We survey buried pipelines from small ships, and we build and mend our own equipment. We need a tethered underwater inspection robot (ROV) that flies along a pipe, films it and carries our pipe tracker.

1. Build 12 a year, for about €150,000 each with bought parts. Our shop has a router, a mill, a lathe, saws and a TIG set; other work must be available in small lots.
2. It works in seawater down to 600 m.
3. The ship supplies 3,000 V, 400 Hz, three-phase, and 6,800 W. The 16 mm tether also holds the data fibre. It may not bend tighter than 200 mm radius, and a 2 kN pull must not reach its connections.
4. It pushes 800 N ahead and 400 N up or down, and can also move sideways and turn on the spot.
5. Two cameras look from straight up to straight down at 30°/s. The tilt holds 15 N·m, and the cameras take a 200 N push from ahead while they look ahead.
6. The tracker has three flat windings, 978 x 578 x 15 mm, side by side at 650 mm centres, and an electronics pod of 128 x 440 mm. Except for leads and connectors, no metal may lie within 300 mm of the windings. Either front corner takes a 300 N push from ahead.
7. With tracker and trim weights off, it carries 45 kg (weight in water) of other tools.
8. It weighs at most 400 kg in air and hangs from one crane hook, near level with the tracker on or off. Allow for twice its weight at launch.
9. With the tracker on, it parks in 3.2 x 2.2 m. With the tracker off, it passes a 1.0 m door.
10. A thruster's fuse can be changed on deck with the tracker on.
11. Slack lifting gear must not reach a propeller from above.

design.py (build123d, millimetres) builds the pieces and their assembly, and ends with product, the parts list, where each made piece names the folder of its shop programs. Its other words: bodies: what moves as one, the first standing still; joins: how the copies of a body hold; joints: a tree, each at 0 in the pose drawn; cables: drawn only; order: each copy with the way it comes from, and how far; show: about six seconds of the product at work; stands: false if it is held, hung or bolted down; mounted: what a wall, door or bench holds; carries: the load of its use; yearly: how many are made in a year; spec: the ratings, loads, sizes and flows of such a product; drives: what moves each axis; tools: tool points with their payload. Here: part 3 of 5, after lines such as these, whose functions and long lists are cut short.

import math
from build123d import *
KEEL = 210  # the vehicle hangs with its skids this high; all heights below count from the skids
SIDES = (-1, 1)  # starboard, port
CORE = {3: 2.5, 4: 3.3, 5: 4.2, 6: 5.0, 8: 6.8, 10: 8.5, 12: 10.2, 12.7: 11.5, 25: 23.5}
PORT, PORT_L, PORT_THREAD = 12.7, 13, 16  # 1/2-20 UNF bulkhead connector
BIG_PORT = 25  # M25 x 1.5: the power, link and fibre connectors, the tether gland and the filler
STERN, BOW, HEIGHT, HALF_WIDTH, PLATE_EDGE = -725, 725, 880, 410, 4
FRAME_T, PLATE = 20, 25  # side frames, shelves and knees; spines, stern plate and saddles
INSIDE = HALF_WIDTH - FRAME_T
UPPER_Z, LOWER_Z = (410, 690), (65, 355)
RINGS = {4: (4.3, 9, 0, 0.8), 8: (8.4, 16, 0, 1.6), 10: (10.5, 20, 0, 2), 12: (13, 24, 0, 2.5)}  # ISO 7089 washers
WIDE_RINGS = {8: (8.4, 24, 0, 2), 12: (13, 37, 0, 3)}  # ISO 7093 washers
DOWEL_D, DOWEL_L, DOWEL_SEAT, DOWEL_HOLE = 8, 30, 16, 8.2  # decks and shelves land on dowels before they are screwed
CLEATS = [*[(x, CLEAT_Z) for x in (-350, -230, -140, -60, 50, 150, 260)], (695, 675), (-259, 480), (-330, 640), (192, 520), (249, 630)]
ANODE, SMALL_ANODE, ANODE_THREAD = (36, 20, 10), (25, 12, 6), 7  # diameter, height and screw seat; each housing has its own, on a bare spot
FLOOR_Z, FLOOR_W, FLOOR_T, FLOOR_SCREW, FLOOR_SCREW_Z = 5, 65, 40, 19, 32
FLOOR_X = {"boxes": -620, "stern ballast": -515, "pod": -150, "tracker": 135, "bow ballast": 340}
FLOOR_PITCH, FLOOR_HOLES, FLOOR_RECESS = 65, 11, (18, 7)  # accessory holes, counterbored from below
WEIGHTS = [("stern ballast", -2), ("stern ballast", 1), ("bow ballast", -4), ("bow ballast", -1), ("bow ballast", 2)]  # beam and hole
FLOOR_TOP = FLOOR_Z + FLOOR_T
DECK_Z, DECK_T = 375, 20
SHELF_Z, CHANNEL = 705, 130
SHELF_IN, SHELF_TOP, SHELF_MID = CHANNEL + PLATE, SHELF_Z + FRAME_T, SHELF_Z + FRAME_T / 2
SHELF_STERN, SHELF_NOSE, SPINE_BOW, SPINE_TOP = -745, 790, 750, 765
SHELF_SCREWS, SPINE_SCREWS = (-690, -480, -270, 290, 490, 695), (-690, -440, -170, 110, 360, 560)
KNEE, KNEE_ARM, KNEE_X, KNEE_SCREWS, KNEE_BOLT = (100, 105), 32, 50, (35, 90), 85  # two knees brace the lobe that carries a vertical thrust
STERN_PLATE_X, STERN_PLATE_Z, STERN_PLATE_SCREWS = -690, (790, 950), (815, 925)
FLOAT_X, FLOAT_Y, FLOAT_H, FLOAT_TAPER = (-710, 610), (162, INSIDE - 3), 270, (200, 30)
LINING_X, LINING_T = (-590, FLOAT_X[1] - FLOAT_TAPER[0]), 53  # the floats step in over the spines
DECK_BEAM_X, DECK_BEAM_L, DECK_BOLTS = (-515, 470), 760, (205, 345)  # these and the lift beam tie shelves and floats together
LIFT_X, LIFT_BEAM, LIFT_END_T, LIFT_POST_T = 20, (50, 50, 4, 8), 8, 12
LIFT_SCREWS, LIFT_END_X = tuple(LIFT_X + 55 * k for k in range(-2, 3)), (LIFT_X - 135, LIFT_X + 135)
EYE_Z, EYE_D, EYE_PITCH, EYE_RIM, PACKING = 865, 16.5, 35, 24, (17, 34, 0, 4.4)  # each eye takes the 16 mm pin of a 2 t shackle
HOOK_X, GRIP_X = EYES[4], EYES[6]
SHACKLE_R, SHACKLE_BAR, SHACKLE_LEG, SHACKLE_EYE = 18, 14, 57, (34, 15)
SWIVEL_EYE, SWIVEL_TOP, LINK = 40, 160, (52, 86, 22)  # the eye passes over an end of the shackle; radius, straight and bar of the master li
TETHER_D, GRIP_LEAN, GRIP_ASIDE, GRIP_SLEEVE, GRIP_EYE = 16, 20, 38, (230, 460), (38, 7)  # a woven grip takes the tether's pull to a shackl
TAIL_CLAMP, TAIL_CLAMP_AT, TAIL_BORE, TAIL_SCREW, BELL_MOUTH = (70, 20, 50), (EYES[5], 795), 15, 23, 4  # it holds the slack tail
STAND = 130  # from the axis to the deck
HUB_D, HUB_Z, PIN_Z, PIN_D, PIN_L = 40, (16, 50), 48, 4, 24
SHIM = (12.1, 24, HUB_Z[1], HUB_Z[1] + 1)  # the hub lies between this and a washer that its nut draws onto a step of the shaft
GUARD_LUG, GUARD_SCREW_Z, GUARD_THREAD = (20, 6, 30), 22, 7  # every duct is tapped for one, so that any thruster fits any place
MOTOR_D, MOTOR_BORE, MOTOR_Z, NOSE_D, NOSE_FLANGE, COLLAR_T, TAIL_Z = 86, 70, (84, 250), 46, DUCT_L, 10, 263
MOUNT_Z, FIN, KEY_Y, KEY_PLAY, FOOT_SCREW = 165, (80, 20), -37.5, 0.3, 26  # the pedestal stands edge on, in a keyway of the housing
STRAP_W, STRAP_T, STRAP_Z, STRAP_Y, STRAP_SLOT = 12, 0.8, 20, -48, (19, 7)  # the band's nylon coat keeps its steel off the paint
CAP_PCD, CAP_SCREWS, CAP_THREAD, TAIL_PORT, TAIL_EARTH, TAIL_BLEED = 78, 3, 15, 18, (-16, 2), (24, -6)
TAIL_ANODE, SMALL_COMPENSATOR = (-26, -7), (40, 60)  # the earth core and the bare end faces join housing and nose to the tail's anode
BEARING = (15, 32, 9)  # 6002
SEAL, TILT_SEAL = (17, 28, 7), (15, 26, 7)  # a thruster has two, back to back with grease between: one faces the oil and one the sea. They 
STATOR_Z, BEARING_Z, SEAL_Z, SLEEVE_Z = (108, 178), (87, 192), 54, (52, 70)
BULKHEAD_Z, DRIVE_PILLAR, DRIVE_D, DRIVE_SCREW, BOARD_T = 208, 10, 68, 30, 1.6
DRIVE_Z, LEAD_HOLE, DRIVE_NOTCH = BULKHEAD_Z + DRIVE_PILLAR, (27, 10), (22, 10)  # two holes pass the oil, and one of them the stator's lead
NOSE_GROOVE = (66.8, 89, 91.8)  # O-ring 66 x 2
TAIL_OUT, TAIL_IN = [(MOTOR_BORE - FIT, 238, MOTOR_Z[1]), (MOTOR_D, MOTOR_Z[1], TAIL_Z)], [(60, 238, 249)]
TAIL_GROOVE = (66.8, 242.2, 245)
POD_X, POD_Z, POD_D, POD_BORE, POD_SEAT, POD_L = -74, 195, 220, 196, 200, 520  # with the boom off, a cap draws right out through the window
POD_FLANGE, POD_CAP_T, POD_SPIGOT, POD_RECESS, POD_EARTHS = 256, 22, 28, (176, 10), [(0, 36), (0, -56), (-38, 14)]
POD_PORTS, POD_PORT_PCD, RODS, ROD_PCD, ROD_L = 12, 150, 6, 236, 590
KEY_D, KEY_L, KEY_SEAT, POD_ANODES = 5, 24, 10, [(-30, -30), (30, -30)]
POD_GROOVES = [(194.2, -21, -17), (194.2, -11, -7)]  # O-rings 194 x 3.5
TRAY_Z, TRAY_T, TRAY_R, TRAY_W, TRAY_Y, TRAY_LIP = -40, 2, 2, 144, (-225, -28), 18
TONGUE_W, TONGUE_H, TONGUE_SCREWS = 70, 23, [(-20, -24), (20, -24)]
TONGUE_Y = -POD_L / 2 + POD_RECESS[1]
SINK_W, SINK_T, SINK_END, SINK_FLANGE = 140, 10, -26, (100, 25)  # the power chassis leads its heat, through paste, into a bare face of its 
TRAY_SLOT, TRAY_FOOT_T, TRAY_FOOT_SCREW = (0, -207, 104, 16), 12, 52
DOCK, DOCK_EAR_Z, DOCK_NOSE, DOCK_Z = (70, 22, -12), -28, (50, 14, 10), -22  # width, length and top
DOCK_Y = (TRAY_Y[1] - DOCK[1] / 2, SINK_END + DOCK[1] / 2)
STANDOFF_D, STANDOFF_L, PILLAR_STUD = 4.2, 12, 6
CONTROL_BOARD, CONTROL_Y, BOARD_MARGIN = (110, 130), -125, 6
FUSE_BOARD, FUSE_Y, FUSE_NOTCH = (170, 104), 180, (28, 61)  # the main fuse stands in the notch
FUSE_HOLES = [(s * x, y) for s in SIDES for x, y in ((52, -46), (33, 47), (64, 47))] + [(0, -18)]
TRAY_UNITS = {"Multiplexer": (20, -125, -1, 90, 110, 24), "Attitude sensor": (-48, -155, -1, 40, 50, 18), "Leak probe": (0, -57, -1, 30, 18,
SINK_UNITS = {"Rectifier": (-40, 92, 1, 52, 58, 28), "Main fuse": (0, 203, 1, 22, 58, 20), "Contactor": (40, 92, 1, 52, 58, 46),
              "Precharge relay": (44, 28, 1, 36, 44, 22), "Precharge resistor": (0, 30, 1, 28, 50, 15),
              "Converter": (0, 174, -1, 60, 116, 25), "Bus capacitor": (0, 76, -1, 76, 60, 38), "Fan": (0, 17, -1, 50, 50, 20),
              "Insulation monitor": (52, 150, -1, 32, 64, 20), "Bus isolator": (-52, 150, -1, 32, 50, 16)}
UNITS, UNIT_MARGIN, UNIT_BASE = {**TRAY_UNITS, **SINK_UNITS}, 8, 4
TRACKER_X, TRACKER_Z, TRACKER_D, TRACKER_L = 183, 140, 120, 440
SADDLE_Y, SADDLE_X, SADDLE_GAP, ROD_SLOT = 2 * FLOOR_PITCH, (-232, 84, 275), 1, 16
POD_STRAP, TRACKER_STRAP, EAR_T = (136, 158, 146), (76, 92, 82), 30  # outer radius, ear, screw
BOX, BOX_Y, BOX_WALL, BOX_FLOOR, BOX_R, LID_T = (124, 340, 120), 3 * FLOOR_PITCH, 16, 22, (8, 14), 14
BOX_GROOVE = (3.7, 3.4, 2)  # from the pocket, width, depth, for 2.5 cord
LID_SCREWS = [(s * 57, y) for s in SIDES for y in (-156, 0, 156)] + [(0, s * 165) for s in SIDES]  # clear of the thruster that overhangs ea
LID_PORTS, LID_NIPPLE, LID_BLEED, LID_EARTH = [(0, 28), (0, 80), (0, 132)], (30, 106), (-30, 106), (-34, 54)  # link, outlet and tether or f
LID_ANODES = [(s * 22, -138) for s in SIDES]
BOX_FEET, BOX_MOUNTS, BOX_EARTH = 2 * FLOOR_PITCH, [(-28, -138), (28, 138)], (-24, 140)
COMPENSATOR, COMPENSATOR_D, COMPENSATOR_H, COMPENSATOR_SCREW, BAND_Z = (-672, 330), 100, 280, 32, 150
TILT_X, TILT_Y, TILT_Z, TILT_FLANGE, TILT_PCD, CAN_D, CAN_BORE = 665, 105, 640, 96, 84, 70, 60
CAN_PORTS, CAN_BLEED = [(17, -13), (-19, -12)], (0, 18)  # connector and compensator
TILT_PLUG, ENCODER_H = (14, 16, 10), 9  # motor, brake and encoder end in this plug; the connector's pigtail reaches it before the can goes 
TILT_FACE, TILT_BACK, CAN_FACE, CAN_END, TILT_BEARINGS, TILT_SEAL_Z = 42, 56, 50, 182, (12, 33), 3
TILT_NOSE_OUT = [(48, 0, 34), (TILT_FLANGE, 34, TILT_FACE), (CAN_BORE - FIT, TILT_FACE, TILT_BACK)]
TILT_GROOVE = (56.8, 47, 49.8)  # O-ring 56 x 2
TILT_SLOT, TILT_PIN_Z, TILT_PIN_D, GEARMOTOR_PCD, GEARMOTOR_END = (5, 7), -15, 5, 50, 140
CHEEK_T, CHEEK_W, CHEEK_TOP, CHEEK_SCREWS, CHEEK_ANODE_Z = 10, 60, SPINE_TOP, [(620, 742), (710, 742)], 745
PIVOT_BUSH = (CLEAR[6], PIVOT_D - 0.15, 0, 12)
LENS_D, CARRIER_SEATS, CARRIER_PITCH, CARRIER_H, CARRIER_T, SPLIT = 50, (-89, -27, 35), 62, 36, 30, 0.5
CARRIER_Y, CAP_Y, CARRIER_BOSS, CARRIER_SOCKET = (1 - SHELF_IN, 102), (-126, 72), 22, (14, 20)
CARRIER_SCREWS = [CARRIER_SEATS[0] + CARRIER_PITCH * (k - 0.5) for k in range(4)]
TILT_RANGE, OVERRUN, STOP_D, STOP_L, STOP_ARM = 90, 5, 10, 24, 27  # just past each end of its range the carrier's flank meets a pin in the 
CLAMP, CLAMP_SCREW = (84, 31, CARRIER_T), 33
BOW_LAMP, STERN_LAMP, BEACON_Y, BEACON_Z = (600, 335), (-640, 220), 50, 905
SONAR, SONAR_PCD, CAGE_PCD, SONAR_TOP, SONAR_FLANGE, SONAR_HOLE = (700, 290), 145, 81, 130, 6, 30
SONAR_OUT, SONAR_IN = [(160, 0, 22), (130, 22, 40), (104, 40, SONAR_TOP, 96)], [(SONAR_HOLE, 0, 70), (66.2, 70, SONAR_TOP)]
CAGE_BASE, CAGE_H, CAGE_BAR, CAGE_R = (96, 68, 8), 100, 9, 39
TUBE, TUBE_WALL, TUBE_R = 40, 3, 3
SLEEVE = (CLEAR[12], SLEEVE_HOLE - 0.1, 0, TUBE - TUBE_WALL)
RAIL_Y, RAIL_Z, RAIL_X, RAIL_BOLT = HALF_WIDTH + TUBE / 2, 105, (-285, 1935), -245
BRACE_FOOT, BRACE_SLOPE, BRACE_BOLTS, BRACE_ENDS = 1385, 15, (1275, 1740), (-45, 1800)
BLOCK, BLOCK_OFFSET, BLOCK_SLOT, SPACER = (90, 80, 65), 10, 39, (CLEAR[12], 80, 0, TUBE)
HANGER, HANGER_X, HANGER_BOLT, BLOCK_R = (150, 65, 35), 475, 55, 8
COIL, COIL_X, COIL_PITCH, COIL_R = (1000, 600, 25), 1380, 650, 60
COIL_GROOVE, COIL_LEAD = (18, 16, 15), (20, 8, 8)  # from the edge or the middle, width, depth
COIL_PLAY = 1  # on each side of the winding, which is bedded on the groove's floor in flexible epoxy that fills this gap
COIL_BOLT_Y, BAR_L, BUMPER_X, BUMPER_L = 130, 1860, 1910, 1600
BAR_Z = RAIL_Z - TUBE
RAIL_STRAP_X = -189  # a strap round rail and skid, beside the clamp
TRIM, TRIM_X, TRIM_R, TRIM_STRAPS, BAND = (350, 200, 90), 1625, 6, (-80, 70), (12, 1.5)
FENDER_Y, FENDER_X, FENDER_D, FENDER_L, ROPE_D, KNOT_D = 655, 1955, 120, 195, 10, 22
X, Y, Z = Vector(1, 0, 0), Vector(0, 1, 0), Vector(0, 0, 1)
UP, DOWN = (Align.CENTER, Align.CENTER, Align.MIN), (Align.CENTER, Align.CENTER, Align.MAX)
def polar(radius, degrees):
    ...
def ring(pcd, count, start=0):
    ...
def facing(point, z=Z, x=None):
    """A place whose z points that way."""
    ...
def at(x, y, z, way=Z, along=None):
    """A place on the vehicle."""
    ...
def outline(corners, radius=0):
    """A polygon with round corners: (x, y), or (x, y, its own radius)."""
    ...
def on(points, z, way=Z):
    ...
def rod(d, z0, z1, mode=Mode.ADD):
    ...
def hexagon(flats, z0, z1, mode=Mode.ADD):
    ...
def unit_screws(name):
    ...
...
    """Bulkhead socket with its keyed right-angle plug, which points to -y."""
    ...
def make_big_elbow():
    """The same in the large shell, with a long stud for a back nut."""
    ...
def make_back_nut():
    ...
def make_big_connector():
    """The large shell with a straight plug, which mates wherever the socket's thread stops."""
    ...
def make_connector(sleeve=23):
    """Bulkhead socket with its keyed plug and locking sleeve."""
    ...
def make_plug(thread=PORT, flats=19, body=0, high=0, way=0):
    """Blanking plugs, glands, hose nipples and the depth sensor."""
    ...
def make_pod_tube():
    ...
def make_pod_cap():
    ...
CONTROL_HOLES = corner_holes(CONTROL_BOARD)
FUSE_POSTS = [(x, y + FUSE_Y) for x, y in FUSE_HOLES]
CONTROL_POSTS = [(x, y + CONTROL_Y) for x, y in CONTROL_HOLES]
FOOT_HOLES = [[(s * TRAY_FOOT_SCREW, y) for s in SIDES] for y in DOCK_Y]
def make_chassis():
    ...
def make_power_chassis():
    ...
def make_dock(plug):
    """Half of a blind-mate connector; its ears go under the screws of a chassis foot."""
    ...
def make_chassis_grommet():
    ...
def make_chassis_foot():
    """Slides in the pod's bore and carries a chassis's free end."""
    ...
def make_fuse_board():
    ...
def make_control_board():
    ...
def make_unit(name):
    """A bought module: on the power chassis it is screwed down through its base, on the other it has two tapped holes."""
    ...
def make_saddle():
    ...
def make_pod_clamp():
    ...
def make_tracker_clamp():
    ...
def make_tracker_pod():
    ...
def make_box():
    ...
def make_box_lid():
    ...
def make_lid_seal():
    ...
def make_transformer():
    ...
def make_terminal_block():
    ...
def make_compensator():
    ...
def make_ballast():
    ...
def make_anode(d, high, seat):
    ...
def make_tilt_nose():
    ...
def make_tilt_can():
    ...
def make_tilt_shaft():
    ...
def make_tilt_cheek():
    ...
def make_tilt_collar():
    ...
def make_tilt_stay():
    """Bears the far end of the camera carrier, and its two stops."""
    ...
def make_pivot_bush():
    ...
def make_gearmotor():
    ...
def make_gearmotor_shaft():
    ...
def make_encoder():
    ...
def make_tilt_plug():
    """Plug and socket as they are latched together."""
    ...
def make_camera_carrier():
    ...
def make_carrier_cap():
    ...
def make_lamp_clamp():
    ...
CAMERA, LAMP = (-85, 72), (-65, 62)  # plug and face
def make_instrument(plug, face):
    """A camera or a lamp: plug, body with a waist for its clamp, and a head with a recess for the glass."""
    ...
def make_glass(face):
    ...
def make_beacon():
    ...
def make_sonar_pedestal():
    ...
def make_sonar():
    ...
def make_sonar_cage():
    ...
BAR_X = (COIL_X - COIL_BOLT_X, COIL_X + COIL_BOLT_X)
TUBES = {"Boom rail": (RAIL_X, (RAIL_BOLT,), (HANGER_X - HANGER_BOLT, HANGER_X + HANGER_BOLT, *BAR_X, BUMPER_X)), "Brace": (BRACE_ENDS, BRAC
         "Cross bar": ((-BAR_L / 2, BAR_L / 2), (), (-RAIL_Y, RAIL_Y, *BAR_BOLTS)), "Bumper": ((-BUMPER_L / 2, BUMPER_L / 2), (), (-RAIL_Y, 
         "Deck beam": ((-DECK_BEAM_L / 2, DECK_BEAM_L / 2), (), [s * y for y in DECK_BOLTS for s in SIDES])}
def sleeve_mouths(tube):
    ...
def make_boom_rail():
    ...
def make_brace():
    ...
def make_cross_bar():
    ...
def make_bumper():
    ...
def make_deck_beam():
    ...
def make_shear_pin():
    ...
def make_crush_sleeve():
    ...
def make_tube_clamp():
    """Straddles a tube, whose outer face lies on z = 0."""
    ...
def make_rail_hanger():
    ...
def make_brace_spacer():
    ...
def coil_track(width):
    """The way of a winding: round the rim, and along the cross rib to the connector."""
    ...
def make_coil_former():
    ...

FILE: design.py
def make_winding():
    """Its potting also fills the way to the connector, and the hole up to the connector's back."""
    with BuildPart() as p:
        extrude(coil_track(COIL_GROOVE[1] - 2 * COIL_PLAY), COIL_GROOVE[2], dir=Z)
        with Locations((0, COIL_LEAD[0] / 2)):
            Box(COIL_LEAD[1] - 2 * COIL_PLAY, COIL_LEAD[0], COIL_LEAD[2], align=UP)
        rod(CORE[PORT] - 2 * COIL_PLAY, 0, COIL[2] - PORT_L)
    return p.part


def make_trim_float():
    with BuildPart() as p:
        with BuildSketch(Plane.YZ):
            RectangleRounded(*TRIM[1:], TRIM_R)
        extrude(amount=TRIM[0] / 2, both=True)
    return p.part


def make_trim_strap():
    """One turn round the rail, and one round the rail and the trim float on it."""
    w, high, low = TRIM[1] / 2, TRIM[2] / 2, -TRIM[2] / 2 - BAND[1] - TUBE
    inner = outline([(-TUBE / 2, low - 0.5, 2), (TUBE / 2, low - 0.5, 2), (w, -high - 1, 4), (w, high, TRIM_R), (-w, high, TRIM_R), (-w, -high - 1, 4)])
    with BuildPart() as p:
        with BuildSketch(Plane.YZ):
            add(inner)
            offset(amount=BAND[1])
            add(inner, mode=Mode.SUBTRACT)
            with Locations((0, low + TUBE / 2)):
                RectangleRounded(TUBE + 2 * BAND[1], TUBE + 2 * BAND[1], TUBE_R + BAND[1])
                RectangleRounded(TUBE, TUBE, TUBE_R, mode=Mode.SUBTRACT)
        extrude(amount=BAND[0] / 2, both=True)
    return p.part


def make_rail_strap():
    """One turn round a boom rail and the skid of its side frame."""
    out, top, sill = FRAME_T + TUBE, RAIL_Z + TUBE / 2, LOWER_Z[0] + 6
    inner = outline([(0, 0), (FRAME_T, 0), (out, top - TUBE), (out, top), (FRAME_T, top), (0, sill)], TUBE_R)
    with BuildPart() as p:
        with BuildSketch(Plane.YZ):
            add(inner)
            offset(amount=BAND[1])
            add(inner, mode=Mode.SUBTRACT)
        extrude(amount=BAND[0] / 2, both=True)
    return p.part


def make_fender():
    """Stands on z = 0, with a hole for its rope."""
    r, neck = FENDER_D / 2, KNOT_D
    with BuildPart() as p:
        with BuildSketch(Plane.XZ):
            with BuildLine():
                Spline((neck, 0), (r, 0.35 * FENDER_L), (0.7 * r, 0.8 * FENDER_L), (neck / 2, FENDER_L), tangents=((1, 0.2), (-1, 0.6)))
                Polyline((neck / 2, FENDER_L), (ROPE_D / 2, FENDER_L), (ROPE_D / 2, neck), (neck / 2, neck), (neck / 2, 0), (neck, 0))
            make_face()
        revolve(axis=Axis.Z)
    return p.part


def make_lanyard():
    """A turn round the bumper, and a tail that is knotted above and below a fender; the origin is the bumper's axis."""
    c, x, floor = (TUBE + ROPE_D) / 2, FENDER_X - BUMPER_X, -BAR_Z - KEEL
    with BuildPart() as p:
        with BuildLine(Plane.XZ) as turn:
            FilletPolyline((-c, -c), (c, -c), (c, c), (-c, c), radius=TUBE_R + ROPE_D / 2, close=True)
        with BuildSketch(Plane(origin=(-c, 0, 0))):
            Circle(ROPE_D / 2)
        sweep(path=turn.wire())
        with BuildLine(Plane.XZ) as tail:
            FilletPolyline((c, 0), (x, 0), (x, floor + KNOT_D), radius=ROPE_D)
        with BuildSketch(Plane.YZ.offset(c)):
            Circle(ROPE_D / 2 - 0.1)
        sweep(path=tail.wire())
        with Locations((x, 0, floor + KNOT_D - 7), (x, 0, floor + FENDER_L + 7)):
            Cylinder(KNOT_D / 2 - 1, 14)
    return p.part


# ---------------------------------------------------------------- standard fasteners

HEADS = {"ISO4762": {3: (5.5, 3), 4: (7, 4), 5: (8.5, 5), 6: (10, 6), 8: (13, 8), 10: (16, 10)}, "ISO7380": {4: (7.6, 2.2), 8: (14, 4.4)}, "ISO4017": {12: (18, 7.5)}}
KEYS = {3: 2.5, 4: 3, 5: 4, 6: 5, 8: 6, 10: 8}
NUTS = {8: (13, 6.8, 9.2), 12: (18, 10.8, 14.4)}


def make_screw(standard, d, length):
    wide, high = HEADS[standard][d]
    with BuildPart() as p:
        if standard == "ISO4017":
            hexagon(wide, 0, high)
        else:
            rod(wide, 0, high)
            fillet(p.edges().sort_by(Axis.Z)[-1], 0.8 * high if standard == "ISO7380" else 0.1 * d)
            hexagon(KEYS[d] - (standard == "ISO7380") * d / 8, 0.45 * high, high, Mode.SUBTRACT)
        rod(d, -length, 0)
        chamfer(p.edges().sort_by(Axis.Z)[0], min(0.6, 0.12 * d))
    return p.part


def make_nut(d):
    flats, high, top = NUTS[d]
    with BuildPart() as p:
        hexagon(flats, 0, high)
        with Locations((0, 0, high)):
            Cone(0.47 * flats, 0.4 * flats, top - high, align=UP)
        rod(d, 0, top, Mode.SUBTRACT)
    return p.part


def make_pin(d, z0, z1):
    with BuildPart() as p:
        rod(d, z0, z1)
        chamfer(p.edges().filter_by(GeomType.CIRCLE), min(0.6, d / 10))
    return p.part


# ---------------------------------------------------------------- places

def each(frames, *places):
    """The same places in each of several frames."""
    return [frame * place for frame in frames for place in places or [Location()]]


def lift(z):
    return Pos(0, 0, z)


def through_sides(points):
    return [at(x, s * HALF_WIDTH, z, Y * s) for s in SIDES for x, z in points]


def centre(g):
    return lift((g[1] + g[2]) / 2)


def aimed(place, way):
    """The place of a right-angle plug whose lead leaves that way."""
    return facing(place.position, Plane(place).z_dir, Plane(place).z_dir.cross(way))


POD = at(POD_X, 0, POD_Z)
CAPS = each([POD], *CAP_FRAMES)
# What each port of the two caps serves, counted round from +x as seen from outside; a number is a thruster
POD_LEADS = [["camera 1", "camera 2", "tilt", "shelf lamp", "tilt lamp", "stern lamp", "depth", None, None, "tracker", "sonar", "near lamp"],
             [5, 4, 9, 8, 0, 1, 2, 3, None, "vacuum", 7, 6]]
PORTS = {lead: cap * Pos(x, y, POD_CAP_T) for cap, leads in zip(CAPS, POD_LEADS) for lead, (x, y) in zip(leads, POD_PORT_RING) if lead is not None}
PORTS.update({lead: aimed(cap * lift(POD_CAP_T), Z) for cap, lead in zip(CAPS, ("fibre", "power"))})
SPARE_PORTS = [cap * Pos(x, y, POD_CAP_T) for cap, leads in zip(CAPS, POD_LEADS) for lead, (x, y) in zip(leads, POD_PORT_RING) if lead is None]
UNIT_PLACES = {name: POD * frame for name, frame in UNIT_FRAMES.items()}
FUSE_PLACE = POD * Pos(0, FUSE_Y, SINK_FACE[1] + STANDOFF_L)
CONTROL_PLACE = POD * facing((0, CONTROL_Y, TRAY_FACE[-1] + STANDOFF_L), Z, -X)
TRACKER = at(TRACKER_X, 0, TRACKER_Z, -Y)
BOXES = [at(FLOOR_X["boxes"], s * BOX_Y, FLOOR_TOP, Z, X * s) for s in SIDES]
LIDS = each(BOXES, lift(BOX[2]))
LINKS, OUTLETS, GLANDS, NIPPLES = (each(LIDS, Pos(*port, LID_T)) for port in (*LID_PORTS, LID_NIPPLE))
COMPENSATORS = [at(COMPENSATOR[0], s * COMPENSATOR[1], DECK_Z + DECK_T / 2) for s in SIDES]
BALLAST = [at(FLOOR_X[beam], k * FLOOR_PITCH, FLOOR_TOP) for beam, k in WEIGHTS]
ANODES = each(CAPS, *on(POD_ANODES, POD_CAP_T)) + each(LIDS, *on(LID_ANODES, LID_T)) + [at(TILT_X, s * (SHELF_IN + CHEEK_T), CHEEK_ANODE_Z, Y * s) for s in SIDES]
SMALL_ANODES = each(THRUSTERS, Pos(*TAIL_ANODE, TAIL_Z))
VERTICALS = [t for t, key in zip(THRUSTERS, THRUSTER_KEYS) if not key[2]]
KNEE_PLACES = [at(x, s * SHELF_IN, SHELF_Z, X * s, Y * s) for s, pair in zip(SIDES, KNEES) for x in pair]
TILT = at(TILT_X, TILT_Y, TILT_Z, Y, -X)
CARRIER = at(TILT_X, 0, TILT_Z, X, Y)
LAMP_Z = SHELF_Z - CLAMP[1]
CLAMPS = [*[at(BOW_LAMP[0], s * BOW_LAMP[1], LAMP_Z, X, Y) for s in SIDES], at(*STERN_LAMP, LAMP_Z, -X, -Y), at(STERN_PLATE_X + PLATE / 2 + CLAMP[1], BEACON_Y, BEACON_Z, Z, Y)]
LAMPS = [*CLAMPS[:3], CARRIER * Pos(CARRIER_SEATS[2], 0)]
CAMERAS = [CARRIER * Pos(y, 0) for y in CARRIER_SEATS[:2]]
SONAR_PLACE = at(SONAR[0], -SONAR[1], SHELF_TOP)
PIN_AT, TAIL_Y = EYE_Z + (EYE_D - 16) / 2, LIFT_POST_T / 2 + TAIL_CLAMP[1]
SHACKLES, CROWN_Z = [at(x, 0, PIN_AT, Z, -Y) for x in (HOOK_X, GRIP_X)], PIN_AT + SHACKLE_LEG + SHACKLE_R
GRIP = at(GRIP_X, 0, CROWN_Z) * Rot(0, -GRIP_LEAN, 0)
COILS = [at(COIL_X, k * COIL_PITCH, BAR_Z - TUBE / 2 - COIL[2]) for k in (-1, 0, 1)]
BRACE_WAY = Vector(-polar(1, BRACE_SLOPE)[0], 0, polar(1, BRACE_SLOPE)[1])
TRIMS = [at(TRIM_X, s * RAIL_Y, RAIL_Z + BAND[1] + (TUBE + TRIM[2]) / 2) for s in SIDES]
HANGER_HOLES = [at(HANGER_X + k * HANGER_BOLT, s * RAIL_Y, RAIL_Z + TUBE / 2) for s in SIDES for k in SIDES]
NUT_SEATS = each(through_sides(BOOM_HOLES), facing((0, 0, -FRAME_T), -Z)) + each(HANGER_HOLES, facing((0, 0, -TUBE), -Z))
TAILS = each(THRUSTERS, Pos(0, -TAIL_PORT, TAIL_Z))
TILT_PORT, COIL_ELBOWS = TILT * Pos(*CAN_PORTS[0], CAN_END), each(COILS, lift(COIL[2]) * Rot(0, 0, -40))
PIVOT, STAY = at(TILT_X, CARRIER_Y[0], TILT_Z, -Y), at(TILT_X, -SHELF_IN, TILT_Z, -Y)
# Each earth screw stands on a bare spot
EARTHS = {"tail": each(THRUSTERS, facing((*TAIL_EARTH, TAIL_IN[0][2]), -Z, -Y)), "housing": each(THRUSTERS, HOUSING_TAG),
          "pod": each(CAPS[1:], *[facing((*point, -POD_RECESS[1]), -Z, way) for point, way in zip(POD_EARTHS, (Y, -Y, Y))]),
          "lid": each(LIDS, facing((*LID_EARTH, 0), -Z, Y)), "box": each(BOXES, facing((*BOX_EARTH, BOX_FLOOR), Z, -X))}
HANDS = {hand: [k for k, key in enumerate(THRUSTER_KEYS) if key[1] == s] for hand, s in (("Right propeller", -1), ("Left propeller", 1))}

PLACES = {
    "Side frame": [at(0, s * (INSIDE + FRAME_T / 2) + FRAME_T / 2, 0, -Y) for s in SIDES],
    "Floor beam": [at(x, 0, FLOOR_Z) for x in FLOOR_X.values()],
    "Floor screw": through_sides(FLOOR_HOLES_XZ),
    "Barrel nut": [at(x + dx, y, BARREL_FLOOR) for x in FLOOR_X.values() for dx, y in BARRELS],
    "Frame dowel": each(through_sides(DOWELS_XZ), lift(-FRAME_T - DOWEL_SEAT)),
    "Harness cleat": each(through_sides(CLEATS), facing((0, 0, -FRAME_T), -Z)),
    "Harness screw": through_sides(CLEATS),
    "Bow deck": [at(0, 0, DECK_Z - DECK_T / 2)],
    "Stern deck": [at(0, 0, DECK_Z - DECK_T / 2)],
    "Deck screw": through_sides(DECK_HOLES_XZ),
    "Shelf": [at(0, 0, SHELF_TOP, -Z), at(0, 0, SHELF_Z)],
    "Shelf screw": through_sides([(x, SHELF_MID) for x in SHELF_SCREWS]),
    "Spine": [at(0, s * (CHANNEL + PLATE / 2) + PLATE / 2, 0, -Y) for s in SIDES],
    "Spine screw": [at(x, s * CHANNEL, SHELF_MID, Y * -s) for s in SIDES for x in SPINE_SCREWS],
    "Knee": KNEE_PLACES,
    "Knee screw": each(KNEE_PLACES, *[facing((-PLATE, -drop, 0), -X) for drop in KNEE_SCREWS]),
    "Knee bolt": each(KNEE_PLACES, facing((KNEE_BOLT, -KNEE_ARM, 0), -Y)),
    "Stern plate": [at(STERN_PLATE_X - PLATE / 2, 0, 0, X, Y)],
    "Stern plate screw": [at(STERN_PLATE_X, s * SHELF_IN, z, Y * s) for s in SIDES for z in STERN_PLATE_SCREWS],
    "Starboard float": [at(0, 0, SHELF_TOP)],
    "Port float": [at(0, 0, SHELF_TOP)],
    "Float insert": [at(x, s * y, SHELF_TOP) for s in SIDES for x, y in FLOAT_BOLTS],
    "Float lining": [at(sum(LINING_X) / 2, s * (FLOAT_Y[0] - LINING_T / 2), SPINE_TOP + 1 + LINING_H / 2, Z, X * s) for s in SIDES],
    "Deck beam": [at(x, 0, SHELF_Z - TUBE / 2, Z, Y) for x in DECK_BEAM_X],
    "Float screw": [at(x, s * y, SHELF_Z - TUBE, -Z) for s in SIDES for x in DECK_BEAM_X for y in DECK_BOLTS],
    "Lift beam screw": [at(LIFT_X, s * y, SHELF_Z - LIFT_BEAM[1], -Z) for s in SIDES for y in DECK_BOLTS],
    "Lift beam": [at(LIFT_X, 0, SHELF_Z - LIFT_BEAM[1] / 2, -Y)],
    "Lift end": [at(0, s * (INSIDE - LIFT_END_T / 2) + LIFT_END_T / 2, 0, -Y) for s in SIDES],
    "Lift post": [at(0, LIFT_POST_T / 2, 0, -Y)],
    "Lift gusset": [at(LIFT_X - s * LIFT_END_T / 2, s * LIFT_POST_T / 2, SHELF_Z, X * s, Y * s) for s in SIDES],
    "Lift screw": through_sides([(x, SHELF_MID) for x in LIFT_SCREWS]),
    "Tether clamp": [at(TAIL_CLAMP_AT[0], TAIL_Y, TAIL_CLAMP_AT[1], Z, X * s) for s in SIDES],
    "Tether screw": [at(TAIL_CLAMP_AT[0] + s * TAIL_SCREW, TAIL_Y + TAIL_CLAMP[1], TAIL_CLAMP_AT[1], Y) for s in SIDES],
    "Tether grip": [GRIP],
    "Shackle": SHACKLES,
    "Shackle pin": each(SHACKLES, facing((SHACKLE_R + SHACKLE_EYE[1] / 2, 0, 0), X)),
    "Shackle packing": each(SHACKLES, *[facing((s * LIFT_POST_T / 2, 0, 0), X * s) for s in SIDES]),
    "Lift link": [at(HOOK_X, 0, CROWN_Z + (SWIVEL_EYE - SHACKLE_BAR) / 2)],
    **dict.fromkeys(["Motor housing", "Nose cap", "Tail cap", "Propeller shaft", "Duct", "Stator", "Rotor", "Seal sleeve", "Hub shim"], THRUSTERS),
    **{hand: [THRUSTERS[k] for k in numbers] for hand, numbers in HANDS.items()},
    "Pedestal": each(THRUSTERS, lift(MOUNT_Z)),
    "Motor strap": each(THRUSTERS, *[lift(MOUNT_Z + s * STRAP_Z) for s in SIDES]),
    **dict.fromkeys(["Bearing inner ring", "Bearing outer ring"], each(THRUSTERS, *map(lift, BEARING_Z)) + each([TILT], *map(lift, TILT_BEARINGS))),

    "Shaft seal": each(THRUSTERS, *[facing((0, 0, SEAL_Z + SEAL[2]), way) for way in (Z, -Z)]),
    "Duct guard": VERTICALS,
    "Guard screw": each(each(VERTICALS, *GUARD_SEATS), lift(GUARD_LUG[1])),
    "Tilt seal": [TILT * lift(TILT_SEAL_Z)],
    "Motor O ring": each(THRUSTERS, centre(NOSE_GROOVE), centre(TAIL_GROOVE)),
    "Nose screw": each(THRUSTERS, *on(ring(CAP_PCD, CAP_SCREWS, 90), NOSE_FLANGE - COLLAR_T, -Z)),
    "Nose cap screw": each(THRUSTERS, *on(ring(CAP_PCD, CAP_SCREWS, 30), NOSE_FLANGE, -Z)),
    "Tail screw": each(THRUSTERS, *on(ring(CAP_PCD, CAP_SCREWS, 30), TAIL_Z)),
    "Drive pin": each(THRUSTERS, facing((-PIN_L / 2, 0, PIN_Z), X)),
    "Propeller nut": each(THRUSTERS, facing((0, 0, HUB_Z[0]), -Z)),
    "Drive board": each(THRUSTERS, lift(DRIVE_Z)),
    "Drive pillar": each(THRUSTERS, *on(ring(2 * DRIVE_SCREW, 2), BULKHEAD_Z)),
    "Drive board screw": each(THRUSTERS, *on(ring(2 * DRIVE_SCREW, 2), DRIVE_Z + BOARD_T)),
    "Small compensator": each(THRUSTERS, Pos(0, TAIL_PORT, TAIL_Z)) + [TILT * Pos(*CAN_PORTS[1], CAN_END)],
    "Bleed screw": each(THRUSTERS, Pos(*TAIL_BLEED, TAIL_Z)) + [TILT * Pos(*CAN_BLEED, CAN_END)] + each(LIDS, Pos(*LID_BLEED, LID_T)),
    "Earth screw": sum(EARTHS.values(), []),
    "Small anode": SMALL_ANODES,
    "Small anode screw": each(SMALL_ANODES, lift(SMALL_ANODE[2])),
    "Tail connector": TAILS,
    "Tilt connector": [TILT_PORT],
    "Elbow connector": COIL_ELBOWS,
    "Pedestal screw": [t * facing((0, -STAND - (DECK_T if key[2] else PLATE), MOUNT_Z + s * FOOT_SCREW), -Y) for t, key in zip(THRUSTERS, THRUSTER_KEYS) for s in SIDES],
    "Pod tube": [POD * TUBE_FRAME],
    "Pod dowel": each(CAPS, Pos(*POD_KEY, -KEY_SEAT)),
    "Bond screw": each(CAPS, Pos(*POD_BOND, POD_CAP_T)),
    "Pod cap": CAPS,
    "Pod O ring": each(CAPS, *map(centre, POD_GROOVES)),
    "Tie rod": [POD * facing((x, ROD_L / 2, z), Y) for x, z in ring(ROD_PCD, RODS)],
    "Tie rod nut": each(CAPS, *on(ring(ROD_PCD, RODS), POD_CAP_T)),
    "Pod connector": [PORTS[lead] for lead in POD_LEADS[0] if lead not in (None, "depth")],
    "Thruster connector": [PORTS[k] for k in range(len(THRUSTERS))],
    "Fibre connector": [PORTS["fibre"]],
    "Power connector": [PORTS["power"]],
    "Back nut": each(CAPS, facing((0, 0, -POD_RECESS[1]), -Z)),
    "Blanking plug": SPARE_PORTS,
    "Depth sensor": [PORTS["depth"]],
    "Vacuum plug": [PORTS["vacuum"]],
    **dict.fromkeys(["Chassis", "Power chassis"], [POD]),
    "Chassis screw": [POD * facing((x, TONGUE_Y + TRAY_T, z), Y) for x, z in TONGUE_SCREWS],
    "Power chassis screw": [POD * facing((x, -TONGUE_Y - SINK_T, z), -Y) for x, z in TONGUE_SCREWS],
    "Chassis grommet": [POD * Pos(*TRAY_SLOT[:2], TRAY_Z)],
    "Chassis foot": [POD * facing((0, y, 0), -Y) for y in DOCK_Y],
    "Chassis foot screw": each([POD], *on(sum(FOOT_HOLES, []), DOCK_EAR_Z)),
    **{name: [POD * Pos(0, y)] for name, y in zip(("Dock plug", "Dock socket"), DOCK_Y)},
    **{name: [place] for name, place in UNIT_PLACES.items()},
    "Unit screw": [UNIT_PLACES[name] * screw for name in TRAY_UNITS for screw in on(unit_screws(name), -TRAY_T, -Z)],
    "Module screw": [UNIT_PLACES[name] * screw for name in SINK_UNITS for screw in on(unit_screws(name), UNIT_BASE)],
    "Standoff": each([POD], *on(CONTROL_POSTS, TRAY_FACE[-1])),
    "Board pillar": each([POD], *on(FUSE_POSTS, SINK_FACE[1])),
    "Fuse board": [FUSE_PLACE],
    "Control board": [CONTROL_PLACE],
    "Board screw": each([FUSE_PLACE], *on(FUSE_HOLES, BOARD_T)) + each([CONTROL_PLACE], *on(CONTROL_HOLES, BOARD_T)),
    "Saddle": [at(0, s * SADDLE_Y, 0, -Y) for s in SIDES],
    "Saddle screw": [at(FLOOR_X[beam], s * SADDLE_Y, FLOOR_Z + FLOOR_RECESS[1], -Z) for s in SIDES for beam in ("pod", "tracker")],
    "Pod clamp": [at(POD_X, s * SADDLE_Y, POD_Z, -Y) for s in SIDES],
    "Tracker clamp": [at(TRACKER_X, s * SADDLE_Y, TRACKER_Z, -Y) for s in SIDES],
    "Pod clamp screw": [at(x + k * reach, s * SADDLE_Y, z + EAR_T) for x, z, reach in ((POD_X, POD_Z, POD_STRAP[2]), (TRACKER_X, TRACKER_Z, TRACKER_STRAP[2])) for s in SIDES for k in SIDES],
    "Tracker pod": [TRACKER],
    "Junction box": BOXES[:1],
    "Transformer box": BOXES[1:],
    "Junction lid": LIDS[:1],
    "Transformer lid": LIDS[1:],
    "Lid seal": each(LIDS, lift(-BOX_GROOVE[2] / 2)),
    "Lid screw": each(LIDS, *on(LID_SCREWS, LID_T)),
    "Terminal block": [BOXES[0] * lift(BOX_FLOOR)],
    "Transformer": [BOXES[1] * lift(BOX_FLOOR)],
    "Mounting screw": each(BOXES, *on(BOX_MOUNTS, BOX_FLOOR + 6)),
    "Link connector": LINKS,
    "Fibre outlet": OUTLETS[:1],
    "Power outlet": OUTLETS[1:],
    "Hose nipple": NIPPLES,
    "Tether gland": GLANDS[:1],
    "Filler plug": GLANDS[1:],
    "Box screw": each(BOXES, *on([(0, s * BOX_FEET) for s in SIDES], FLOOR_RECESS[1] - FLOOR_T, -Z)),
    "Compensator": COMPENSATORS,
    "Compensator band": each(COMPENSATORS, lift(BAND_Z)),
    "Compensator screw": each(COMPENSATORS, *on([(0, s * COMPENSATOR_SCREW) for s in SIDES], -DECK_T, -Z)),
    "Ballast": BALLAST,
    "Anode": ANODES,
    "Anode screw": each(ANODES, lift(ANODE[2])),
    "Ballast screw": each(BALLAST, *on([(0, s * FLOOR_PITCH) for s in SIDES], FLOOR_RECESS[1] - FLOOR_T, -Z)),
    **dict.fromkeys(["Tilt nose", "Tilt can", "Tilt shaft", "Tilt collar", "Tilt gearmotor", "Gearmotor shaft", "Tilt encoder"], [TILT]),
    "Tilt plug": [TILT * lift(GEARMOTOR_END + ENCODER_H)],
    "Tilt O ring": [TILT * centre(TILT_GROOVE)],
    "Gearmotor screw": each([TILT], *on(ring(GEARMOTOR_PCD, 4), TILT_BACK + 4)),
    "Tilt cheek": [TILT * lift(CAN_FACE)],
    "Tilt screw": each([TILT], *on(ring(TILT_PCD, 4, 45), TILT_NOSE_OUT[1][1], -Z)),
    "Tilt stay": [STAY],
    "Tilt stop": [STAY * stop * lift(-STOP_L) for stop in TILT_STOPS],
    "Cheek screw": [at(x, s * CHANNEL, z, Y * -s) for s in SIDES for x, z in CHEEK_SCREWS],
    "Pivot bush": [PIVOT],
    "Pivot screw": [PIVOT * lift(PIVOT_BUSH[3])],
    "Tilt pin": [TILT * facing((-CARRIER_T / 2, 0, TILT_PIN_Z), X)],
    "Camera carrier": [CARRIER],
    "Carrier cap": [CARRIER],
    "Carrier screw": [CARRIER * facing((y, CARRIER_H, 0), Y) for y in CARRIER_SCREWS],
    **dict.fromkeys(["Camera", "Camera glass"], CAMERAS),
    **dict.fromkeys(["Lamp", "Lamp glass"], LAMPS),
    "Lamp clamp": each(CLAMPS, Location(), Rot(0, 0, 180)),
    "Lamp screw": each(CLAMPS, *[facing((s * CLAMP_SCREW, -CLAMP[1], 0), -Y) for s in SIDES]),
    "Beacon": CLAMPS[3:],
    **dict.fromkeys(["Sonar pedestal", "Sonar"], [SONAR_PLACE]),
    "Sonar cage": [SONAR_PLACE * lift(SONAR_TOP + SONAR_FLANGE)],
    "Sonar screw": each([SONAR_PLACE], *on(ring(SONAR_PCD, 3), SONAR_OUT[0][2])),
    "Cage screw": each([SONAR_PLACE], *on(ring(CAGE_PCD, 4, 45), SONAR_TOP + SONAR_FLANGE + CAGE_BASE[2])),
    "Boom rail": [at(0, s * RAIL_Y, RAIL_Z) for s in SIDES],
    "Brace": [at(BRACE_FOOT, s * (RAIL_Y + TUBE), RAIL_Z, BRACE_WAY.cross(Y), BRACE_WAY) for s in SIDES],
    "Cross bar": [at(x, 0, BAR_Z, Z, Y) for x in BAR_X],
    "Bumper": [at(BUMPER_X, 0, BAR_Z, Z, Y)],
    "Brace spacer": through_sides(BOOM_HOLES[2:]),
    "Tube clamp": [place for s in SIDES for place in (
        at(RAIL_BOLT, s * (HALF_WIDTH + TUBE), RAIL_Z, Y * s, X * -s),
        *[at(x, s * (HALF_WIDTH + 2 * TUBE), z, Y * s, BRACE_WAY * s * up) for (x, z), up in zip(BOOM_HOLES[2:], (1, -1))])],
    "Rail hanger": [at(HANGER_X, s * HALF_WIDTH, RAIL_Z + TUBE / 2, Z, X * s) for s in SIDES],
    "Rail bolt": each(through_sides(BOOM_HOLES[:2]), lift(BLOCK[2])),
    "Brace bolt": each(through_sides(BOOM_HOLES[2:]), lift(BLOCK[2] + TUBE)),
    "Hanger bolt": each(HANGER_HOLES, lift(HANGER[2])),
    "Nut washer": NUT_SEATS,
    "Boom nut": each(NUT_SEATS, lift(RINGS[12][3])),
    "Shear pin": [at(BRACE_FOOT, s * HALF_WIDTH, RAIL_Z, Y * s) for s in SIDES],
    "Foot bolt": [at(BRACE_FOOT, s * (HALF_WIDTH + 2 * TUBE), RAIL_Z, Y * s) for s in SIDES],
    "Foot nut": [at(BRACE_FOOT, s * HALF_WIDTH, RAIL_Z, Y * -s) for s in SIDES],
    "Tube bolt": [at(BUMPER_X, s * RAIL_Y, RAIL_Z + TUBE / 2) for s in SIDES],
    "Bar bolt": [at(x, s * RAIL_Y, RAIL_Z + TUBE / 2) for x in BAR_X for s in SIDES],
    "Nylon nut": [at(BUMPER_X, s * RAIL_Y, BAR_Z - TUBE / 2, -Z) for s in SIDES],
    "Coil bolt": [at(x, y, BAR_Z + TUBE / 2) for x in BAR_X for y in BAR_BOLTS],
    **dict.fromkeys(["Coil former", "Coil winding"], COILS),
    "Trim float": TRIMS,
    "Trim strap": each(TRIMS, *[Pos(x, 0) for x in TRIM_STRAPS]),
    "Rail strap": [at(RAIL_STRAP_X, s * INSIDE, 0, Z, X * s) for s in SIDES],
    "Lanyard": [at(BUMPER_X, s * FENDER_Y, BAR_Z) for s in SIDES],
    "Fender": [at(FENDER_X, s * FENDER_Y, -KEEL) for s in SIDES],
}
SLEEVED = [(tube, k, mouth) for tube in TUBES for k in range(len(PLACES[tube])) for mouth in sleeve_mouths(tube)]
PLACES["Crush sleeve"] = [PLACES[tube][k] * mouth * lift(-SLEEVE[3]) for tube, k, mouth in SLEEVED]

# What lies under the heads of screws: its size, and the screws that it lifts
WASHERS = {"Frame washer": (RINGS[8], ("Floor screw", "Deck screw", "Shelf screw", "Lift screw", "Tether screw", "Cheek screw", "Compensator screw", "Harness screw", "Saddle screw", "Box screw", "Ballast screw",
                                       "Spine screw", "Stern plate screw", "Knee bolt")),
           "Float washer": (RINGS[10], ("Float screw", "Lift beam screw")), "Boom washer": (RINGS[12], ("Rail bolt", "Brace bolt", "Hanger bolt")),
           "Duct washer": (RINGS[4], ("Nose screw",)), "Earth tag": (RINGS[4], ("Earth screw",)), "Foot washer": (WIDE_RINGS[12], ("Foot bolt", "Foot nut")),
           "Pedestal washer": (WIDE_RINGS[8], ("Pedestal screw", "Knee screw")), "Propeller washer": (WIDE_RINGS[8], ("Propeller nut",))}
WASHED = {}
for washer, (size, screws) in WASHERS.items():
    PLACES[washer] = []
    for screw in screws:
        WASHED[screw] = washer, len(PLACES[washer])
        PLACES[washer] += PLACES[screw]
        PLACES[screw] = each(PLACES[screw], lift(size[3]))

# Threads in metal are set with thread locker, which also keeps the sea out of those in aluminium; earth screws go in dry
SCREWS = {
    "Floor screw": ("ISO7380", 8, 55), "Deck screw": ("ISO7380", 8, 45), "Shelf screw": ("ISO7380", 8, 45), "Spine screw": ("ISO7380", 8, 50),
    "Stern plate screw": ("ISO7380", 8, 50), "Float screw": ("ISO4762", 10, 90), "Lift screw": ("ISO7380", 8, 30), "Tether screw": ("ISO4762", 8, 50),
    "Nose screw": ("ISO4762", 4, 30), "Tail screw": ("ISO4762", 4, 25), "Drive board screw": ("ISO4762", 3, 8), "Nose cap screw": ("ISO4762", 4, 20),
    "Pedestal screw": ("ISO7380", 8, 40), "Chassis screw": ("ISO4762", 5, 12), "Chassis foot screw": ("ISO4762", 4, 25), "Unit screw": ("ISO7380", 4, 8),
    "Board screw": ("ISO4762", 3, 8), "Saddle screw": ("ISO7380", 8, 55), "Pod clamp screw": ("ISO4762", 8, 55), "Lid screw": ("ISO4762", 5, 25),
    "Mounting screw": ("ISO4762", 6, 16), "Box screw": ("ISO7380", 8, 45), "Compensator screw": ("ISO7380", 8, 35), "Ballast screw": ("ISO7380", 8, 50),
    "Gearmotor screw": ("ISO4762", 3, 10), "Tilt screw": ("ISO4762", 5, 25), "Cheek screw": ("ISO4762", 8, 35), "Carrier screw": ("ISO4762", 5, 50),
    "Lamp screw": ("ISO4762", 6, 80), "Sonar screw": ("ISO4762", 6, 40), "Cage screw": ("ISO4762", 4, 25), "Rail bolt": ("ISO4017", 12, 110),
    "Brace bolt": ("ISO4017", 12, 150), "Hanger bolt": ("ISO4017", 12, 100), "Tube bolt": ("ISO4017", 12, 100), "Bar bolt": ("ISO4017", 12, 100), "Coil bolt": ("ISO4017", 12, 65),
    "Earth screw": ("ISO4762", 4, 6), "Pivot screw": ("ISO4762", 6, 25), "Foot bolt": ("ISO4017", 12, 110), "Harness screw": ("ISO7380", 8, 30),
    "Lift beam screw": ("ISO4762", 10, 100), "Power chassis screw": ("ISO4762", 5, 20), "Module screw": ("ISO4762", 4, 10), "Bond screw": ("ISO4762", 4, 30),
    "Anode screw": ("ISO4762", 5, 16), "Bleed screw": ("ISO4762", 5, 10), "Small anode screw": ("ISO4762", 5, 12), "Guard screw": ("ISO7380", 4, 12),
    "Knee screw": ("ISO7380", 8, 50), "Knee bolt": ("ISO7380", 8, 50),
}


def copies(name, piece=None):
    piece = piece or make_screw(*SCREWS[name])
    return [place * piece for place in PLACES[name]]


if __name__ == "__main__":
    assembly = Compound(children=[
        *copies("Side frame", make_side_frame()),  # Side frame
        *copies("Floor beam", make_floor_beam()),  # Floor beam
        *copies("Floor screw"),  # Floor screw
        *copies("Barrel nut", make_barrel_nut()),  # Barrel nut
        *copies("Frame dowel", make_pin(DOWEL_D, 0, DOWEL_L)),  # Frame dowel
        *copies("Harness cleat", make_harness_cleat()),  # Harness cleat
        *copies("Harness screw"),  # Harness screw
        *copies("Frame washer", make_ring(*RINGS[8])),  # Frame washer
        *copies("Bow deck", make_bow_deck()),  # Bow deck
        *copies("Stern deck", make_stern_deck()),  # Stern deck
        *copies("Deck screw"),  # Deck screw
        *copies("Shelf", make_shelf()),  # Shelf
        *copies("Shelf screw"),  # Shelf screw
        *copies("Spine", make_spine()),  # Spine
        *copies("Spine screw"),  # Spine screw
        *copies("Knee", make_knee()),  # Knee
        *copies("Knee screw"),  # Knee screw
        *copies("Knee bolt"),  # Knee bolt
        *copies("Stern plate", make_stern_plate()),  # Stern plate
        *copies("Stern plate screw"),  # Stern plate screw
        *copies("Starboard float", make_starboard_float()),  # Starboard float
        *copies("Port float", make_port_float()),  # Port float
        *copies("Float insert", make_float_insert()),  # Float insert
        *copies("Float lining", make_float_lining()),  # Float lining
        *copies("Deck beam", make_deck_beam()),  # Deck beam
        *copies("Lift beam screw"),  # Lift beam screw
        *copies("Float screw"),  # Float screw
        *copies("Float washer", make_ring(*RINGS[10])),  # Float washer
        *copies("Lift beam", make_lift_beam()),  # Lift beam
        *copies("Lift end", make_lift_end()),  # Lift end
        *copies("Lift post", make_lift_post()),  # Lift post
        *copies("Lift gusset", make_lift_gusset()),  # Lift gusset
        *copies("Lift screw"),  # Lift screw
        *copies("Tether clamp", make_tether_clamp()),  # Tether clamp
        *copies("Tether screw"),  # Tether screw
        *copies("Tether grip", make_tether_grip()),  # Tether grip
        *copies("Shackle", make_shackle()),  # Shackle
        *copies("Shackle pin", make_shackle_pin()),  # Shackle pin
        *copies("Shackle packing", make_ring(*PACKING)),  # Shackle packing
        *copies("Lift link", make_lift_link()),  # Lift link
        *copies("Motor housing", make_motor_housing()),  # Motor housing
        *copies("Nose cap", make_nose_cap()),  # Nose cap
        *copies("Tail cap", make_tail_cap()),  # Tail cap
        *copies("Propeller shaft", make_propeller_shaft()),  # Propeller shaft
        *copies("Duct", make_duct()),  # Duct
        *copies("Duct guard", make_duct_guard()),  # Duct guard
        *copies("Guard screw"),  # Guard screw
        *copies("Stator", make_stator()),  # Stator
        *copies("Rotor", make_ring(19.05, 42, *STATOR_Z)),  # Rotor
        *copies("Seal sleeve", make_seal_sleeve()),  # Seal sleeve
        *copies("Hub shim", make_ring(*SHIM)),  # Hub shim
        *copies("Right propeller", make_right_propeller()),  # Right propeller
        *copies("Left propeller", make_left_propeller()),  # Left propeller
        *copies("Pedestal", make_pedestal()),  # Pedestal
        *copies("Motor strap", make_motor_strap()),  # Motor strap
        *copies("Bearing inner ring", make_ring(BEARING[0], 20.4, 0, BEARING[2])),  # Bearing inner ring
        *copies("Bearing outer ring", make_ring(20.5, BEARING[1], 0, BEARING[2])),  # Bearing outer ring
        *copies("Shaft seal", make_shaft_seal(*SEAL)),  # Shaft seal
        *copies("Motor O ring", make_o_ring(66, 2)),  # Motor O ring
        *copies("Nose screw"),  # Nose screw
        *copies("Nose cap screw"),  # Nose cap screw
        *copies("Duct washer", make_ring(*RINGS[4])),  # Duct washer
        *copies("Tail screw"),  # Tail screw
        *copies("Drive pin", make_pin(PIN_D, 0, PIN_L)),  # Drive pin
        *copies("Propeller nut", make_nut(8)),  # Propeller nut
        *copies("Propeller washer", make_ring(*WIDE_RINGS[8])),  # Propeller washer
        *copies("Drive board", make_drive_board()),  # Drive board
        *copies("Drive board screw"),  # Drive board screw
        *copies("Drive pillar", make_pillar(DRIVE_PILLAR)),  # Drive pillar
        *copies("Small compensator", make_small_compensator()),  # Small compensator
        *copies("Small anode", make_anode(*SMALL_ANODE)),  # Small anode
        *copies("Small anode screw"),  # Small anode screw
        *copies("Bleed screw"),  # Bleed screw
        *copies("Earth tag", make_earth_tag()),  # Earth tag
        *copies("Earth screw"),  # Earth screw
        *copies("Elbow connector", make_elbow()),  # Elbow connector
        *copies("Tail connector", make_connector(21)),  # Tail connector
        *copies("Pedestal screw"),  # Pedestal screw
        *copies("Pedestal washer", make_ring(*WIDE_RINGS[8])),  # Pedestal washer
        *copies("Pod tube", make_pod_tube()),  # Pod tube
        *copies("Pod cap", make_pod_cap()),  # Pod cap
        *copies("Pod dowel", make_pin(KEY_D, 0, KEY_L)),  # Pod dowel
        *copies("Bond screw"),  # Bond screw
        *copies("Pod O ring", make_o_ring(194, 3.5)),  # Pod O ring
        *copies("Tie rod", make_pin(8, -ROD_L, 0)),  # Tie rod
        *copies("Tie rod nut", make_nut(8)),  # Tie rod nut
        *copies("Pod connector", make_connector()),  # Pod connector
        *copies("Thruster connector", make_connector(21)),  # Thruster connector
        *copies("Fibre connector", make_big_elbow()),  # Fibre connector
        *copies("Power connector", make_big_elbow()),  # Power connector
        *copies("Back nut", make_back_nut()),  # Back nut
        *copies("Blanking plug", make_plug()),  # Blanking plug
        *copies("Depth sensor", make_plug(flats=24, body=22, high=32)),  # Depth sensor
        *copies("Vacuum plug", make_plug(body=14, high=20)),  # Vacuum plug
        *copies("Chassis", make_chassis()),  # Chassis
        *copies("Chassis screw"),  # Chassis screw
        *copies("Power chassis", make_power_chassis()),  # Power chassis
        *copies("Power chassis screw"),  # Power chassis screw
        *copies("Dock plug", make_dock(True)),  # Dock plug
        *copies("Dock socket", make_dock(False)),  # Dock socket
        *copies("Chassis grommet", make_chassis_grommet()),  # Chassis grommet
        *copies("Chassis foot", make_chassis_foot()),  # Chassis foot
        *copies("Chassis foot screw"),  # Chassis foot screw
        *copies("Fan", make_unit("Fan")),  # Fan
        *copies("Attitude sensor", make_unit("Attitude sensor")),  # Attitude sensor
        *copies("Converter", make_unit("Converter")),  # Converter
        *copies("Rectifier", make_unit("Rectifier")),  # Rectifier
        *copies("Contactor", make_unit("Contactor")),  # Contactor
        *copies("Precharge relay", make_unit("Precharge relay")),  # Precharge relay
        *copies("Precharge resistor", make_unit("Precharge resistor")),  # Precharge resistor
        *copies("Multiplexer", make_unit("Multiplexer")),  # Multiplexer
        *copies("Leak probe", make_unit("Leak probe")),  # Leak probe
        *copies("Main fuse", make_unit("Main fuse")),  # Main fuse
        *copies("Bus capacitor", make_unit("Bus capacitor")),  # Bus capacitor
        *copies("Insulation monitor", make_unit("Insulation monitor")),  # Insulation monitor
        *copies("Bus isolator", make_unit("Bus isolator")),  # Bus isolator
        *copies("Unit screw"),  # Unit screw
        *copies("Module screw"),  # Module screw
        *copies("Board pillar", make_pillar(STANDOFF_L)),  # Board pillar
        *copies("Standoff", make_ring(3, STANDOFF_D, 0, STANDOFF_L)),  # Standoff
        *copies("Fuse board", make_fuse_board()),  # Fuse board
        *copies("Control board", make_control_board()),  # Control board
        *copies("Board screw"),  # Board screw
        *copies("Saddle", make_saddle()),  # Saddle
        *copies("Saddle screw"),  # Saddle screw
        *copies("Pod clamp", make_pod_clamp()),  # Pod clamp
        *copies("Tracker clamp", make_tracker_clamp()),  # Tracker clamp
        *copies("Pod clamp screw"),  # Pod clamp screw
        *copies("Tracker pod", make_tracker_pod()),  # Tracker pod
        *copies("Junction box", make_box()),  # Junction box
        *copies("Transformer box", make_box()),  # Transformer box
        *copies("Junction lid", make_box_lid()),  # Junction lid
        *copies("Transformer lid", make_box_lid()),  # Transformer lid
        *copies("Lid seal", make_lid_seal()),  # Lid seal
        *copies("Lid screw"),  # Lid screw
        *copies("Terminal block", make_terminal_block()),  # Terminal block
        *copies("Transformer", make_transformer()),  # Transformer
        *copies("Mounting screw"),  # Mounting screw
        *copies("Link connector", make_big_connector()),  # Link connector
        *copies("Fibre outlet", make_big_connector()),  # Fibre outlet
        *copies("Power outlet", make_big_connector()),  # Power outlet
        *copies("Hose nipple", make_plug(body=12, high=30, way=6)),  # Hose nipple
        *copies("Tether gland", make_plug(BIG_PORT, 32, 30, 45, TETHER_D)),  # Tether gland
        *copies("Filler plug", make_plug(BIG_PORT, 32)),  # Filler plug
        *copies("Box screw"),  # Box screw
        *copies("Compensator", make_compensator()),  # Compensator
        *copies("Compensator band", make_ring(COMPENSATOR_D, COMPENSATOR_D + 2, 0, 14)),  # Compensator band
        *copies("Compensator screw"),  # Compensator screw
        *copies("Ballast", make_ballast()),  # Ballast
        *copies("Anode", make_anode(*ANODE)),  # Anode
        *copies("Anode screw"),  # Anode screw
        *copies("Ballast screw"),  # Ballast screw
        *copies("Tilt nose", make_tilt_nose()),  # Tilt nose
        *copies("Tilt can", make_tilt_can()),  # Tilt can
        *copies("Tilt shaft", make_tilt_shaft()),  # Tilt shaft
        *copies("Tilt collar", make_tilt_collar()),  # Tilt collar
        *copies("Tilt gearmotor", make_gearmotor()),  # Tilt gearmotor
        *copies("Gearmotor shaft", make_gearmotor_shaft()),  # Gearmotor shaft
        *copies("Tilt encoder", make_encoder()),  # Tilt encoder
        *copies("Tilt plug", make_tilt_plug()),  # Tilt plug
        *copies("Tilt connector", make_connector()),  # Tilt connector
        *copies("Tilt O ring", make_o_ring(56, 2)),  # Tilt O ring
        *copies("Tilt seal", make_shaft_seal(*TILT_SEAL)),  # Tilt seal
        *copies("Gearmotor screw"),  # Gearmotor screw
        *copies("Tilt cheek", make_tilt_cheek()),  # Tilt cheek
        *copies("Tilt screw"),  # Tilt screw
        *copies("Tilt stay", make_tilt_stay()),  # Tilt stay

        *copies("Tilt stop", make_pin(STOP_D, 0, STOP_L)),  # Tilt stop
        *copies("Cheek screw"),  # Cheek screw
        *copies("Pivot bush", make_pivot_bush()),  # Pivot bush
        *copies("Pivot screw"),  # Pivot screw
        *copies("Tilt pin", make_pin(TILT_PIN_D, 0, CARRIER_T)),  # Tilt pin
        *copies("Camera carrier", make_camera_carrier()),  # Camera carrier
        *copies("Carrier cap", make_carrier_cap()),  # Carrier cap
        *copies("Carrier screw"),  # Carrier screw
        *copies("Camera", make_instrument(*CAMERA)),  # Camera
        *copies("Camera glass", make_glass(CAMERA[1])),  # Camera glass
        *copies("Lamp", make_instrument(*LAMP)),  # Lamp
        *copies("Lamp glass", make_glass(LAMP[1])),  # Lamp glass
        *copies("Lamp clamp", make_lamp_clamp()),  # Lamp clamp
        *copies("Lamp screw"),  # Lamp screw
        *copies("Beacon", make_beacon()),  # Beacon
        *copies("Sonar pedestal", make_sonar_pedestal()),  # Sonar pedestal
        *copies("Sonar", make_sonar()),  # Sonar
        *copies("Sonar cage", make_sonar_cage()),  # Sonar cage
        *copies("Sonar screw"),  # Sonar screw
        *copies("Cage screw"),  # Cage screw
        *copies("Boom rail", make_boom_rail()),  # Boom rail
        *copies("Brace", make_brace()),  # Brace
        *copies("Cross bar", make_cross_bar()),  # Cross bar
        *copies("Bumper", make_bumper()),  # Bumper
        *copies("Crush sleeve", make_crush_sleeve()),  # Crush sleeve
        *copies("Shear pin", make_shear_pin()),  # Shear pin
        *copies("Foot bolt"),  # Foot bolt
        *copies("Foot nut", make_nut(12)),  # Foot nut
        *copies("Foot washer", make_ring(*WIDE_RINGS[12])),  # Foot washer
        *copies("Brace spacer", make_brace_spacer()),  # Brace spacer
        *copies("Tube clamp", make_tube_clamp()),  # Tube clamp
        *copies("Rail hanger", make_rail_hanger()),  # Rail hanger
        *copies("Rail bolt"),  # Rail bolt
        *copies("Brace bolt"),  # Brace bolt
        *copies("Hanger bolt"),  # Hanger bolt
        *copies("Boom washer", make_ring(*RINGS[12])),  # Boom washer
        *copies("Nut washer", make_ring(*RINGS[12])),  # Nut washer
        *copies("Boom nut", make_nut(12)),  # Boom nut
        *copies("Tube bolt"),  # Tube bolt
        *copies("Bar bolt"),  # Bar bolt
        *copies("Nylon nut", make_nut(12)),  # Nylon nut
        *copies("Coil bolt"),  # Coil bolt
        *copies("Coil former", make_coil_former()),  # Coil former
        *copies("Coil winding", make_winding()),  # Coil winding
        *copies("Trim float", make_trim_float()),  # Trim float
        *copies("Trim strap", make_trim_strap()),  # Trim strap
        *copies("Rail strap", make_rail_strap()),  # Rail strap
        *copies("Lanyard", make_lanyard()),  # Lanyard
        *copies("Fender", make_fender()),  # Fender
    ])

# ---------------------------------------------------------------- product

WHITE, BLACK, YELLOW, STEEL, COATED = "#f0ead8 plastic", "black plastic", "#f5c400 paint", "stainless steel", "#1c1c1e paint"
ALLOY, A4, ACETAL = "aluminium 6061-T6", "stainless steel 316", "acetal (POM)"
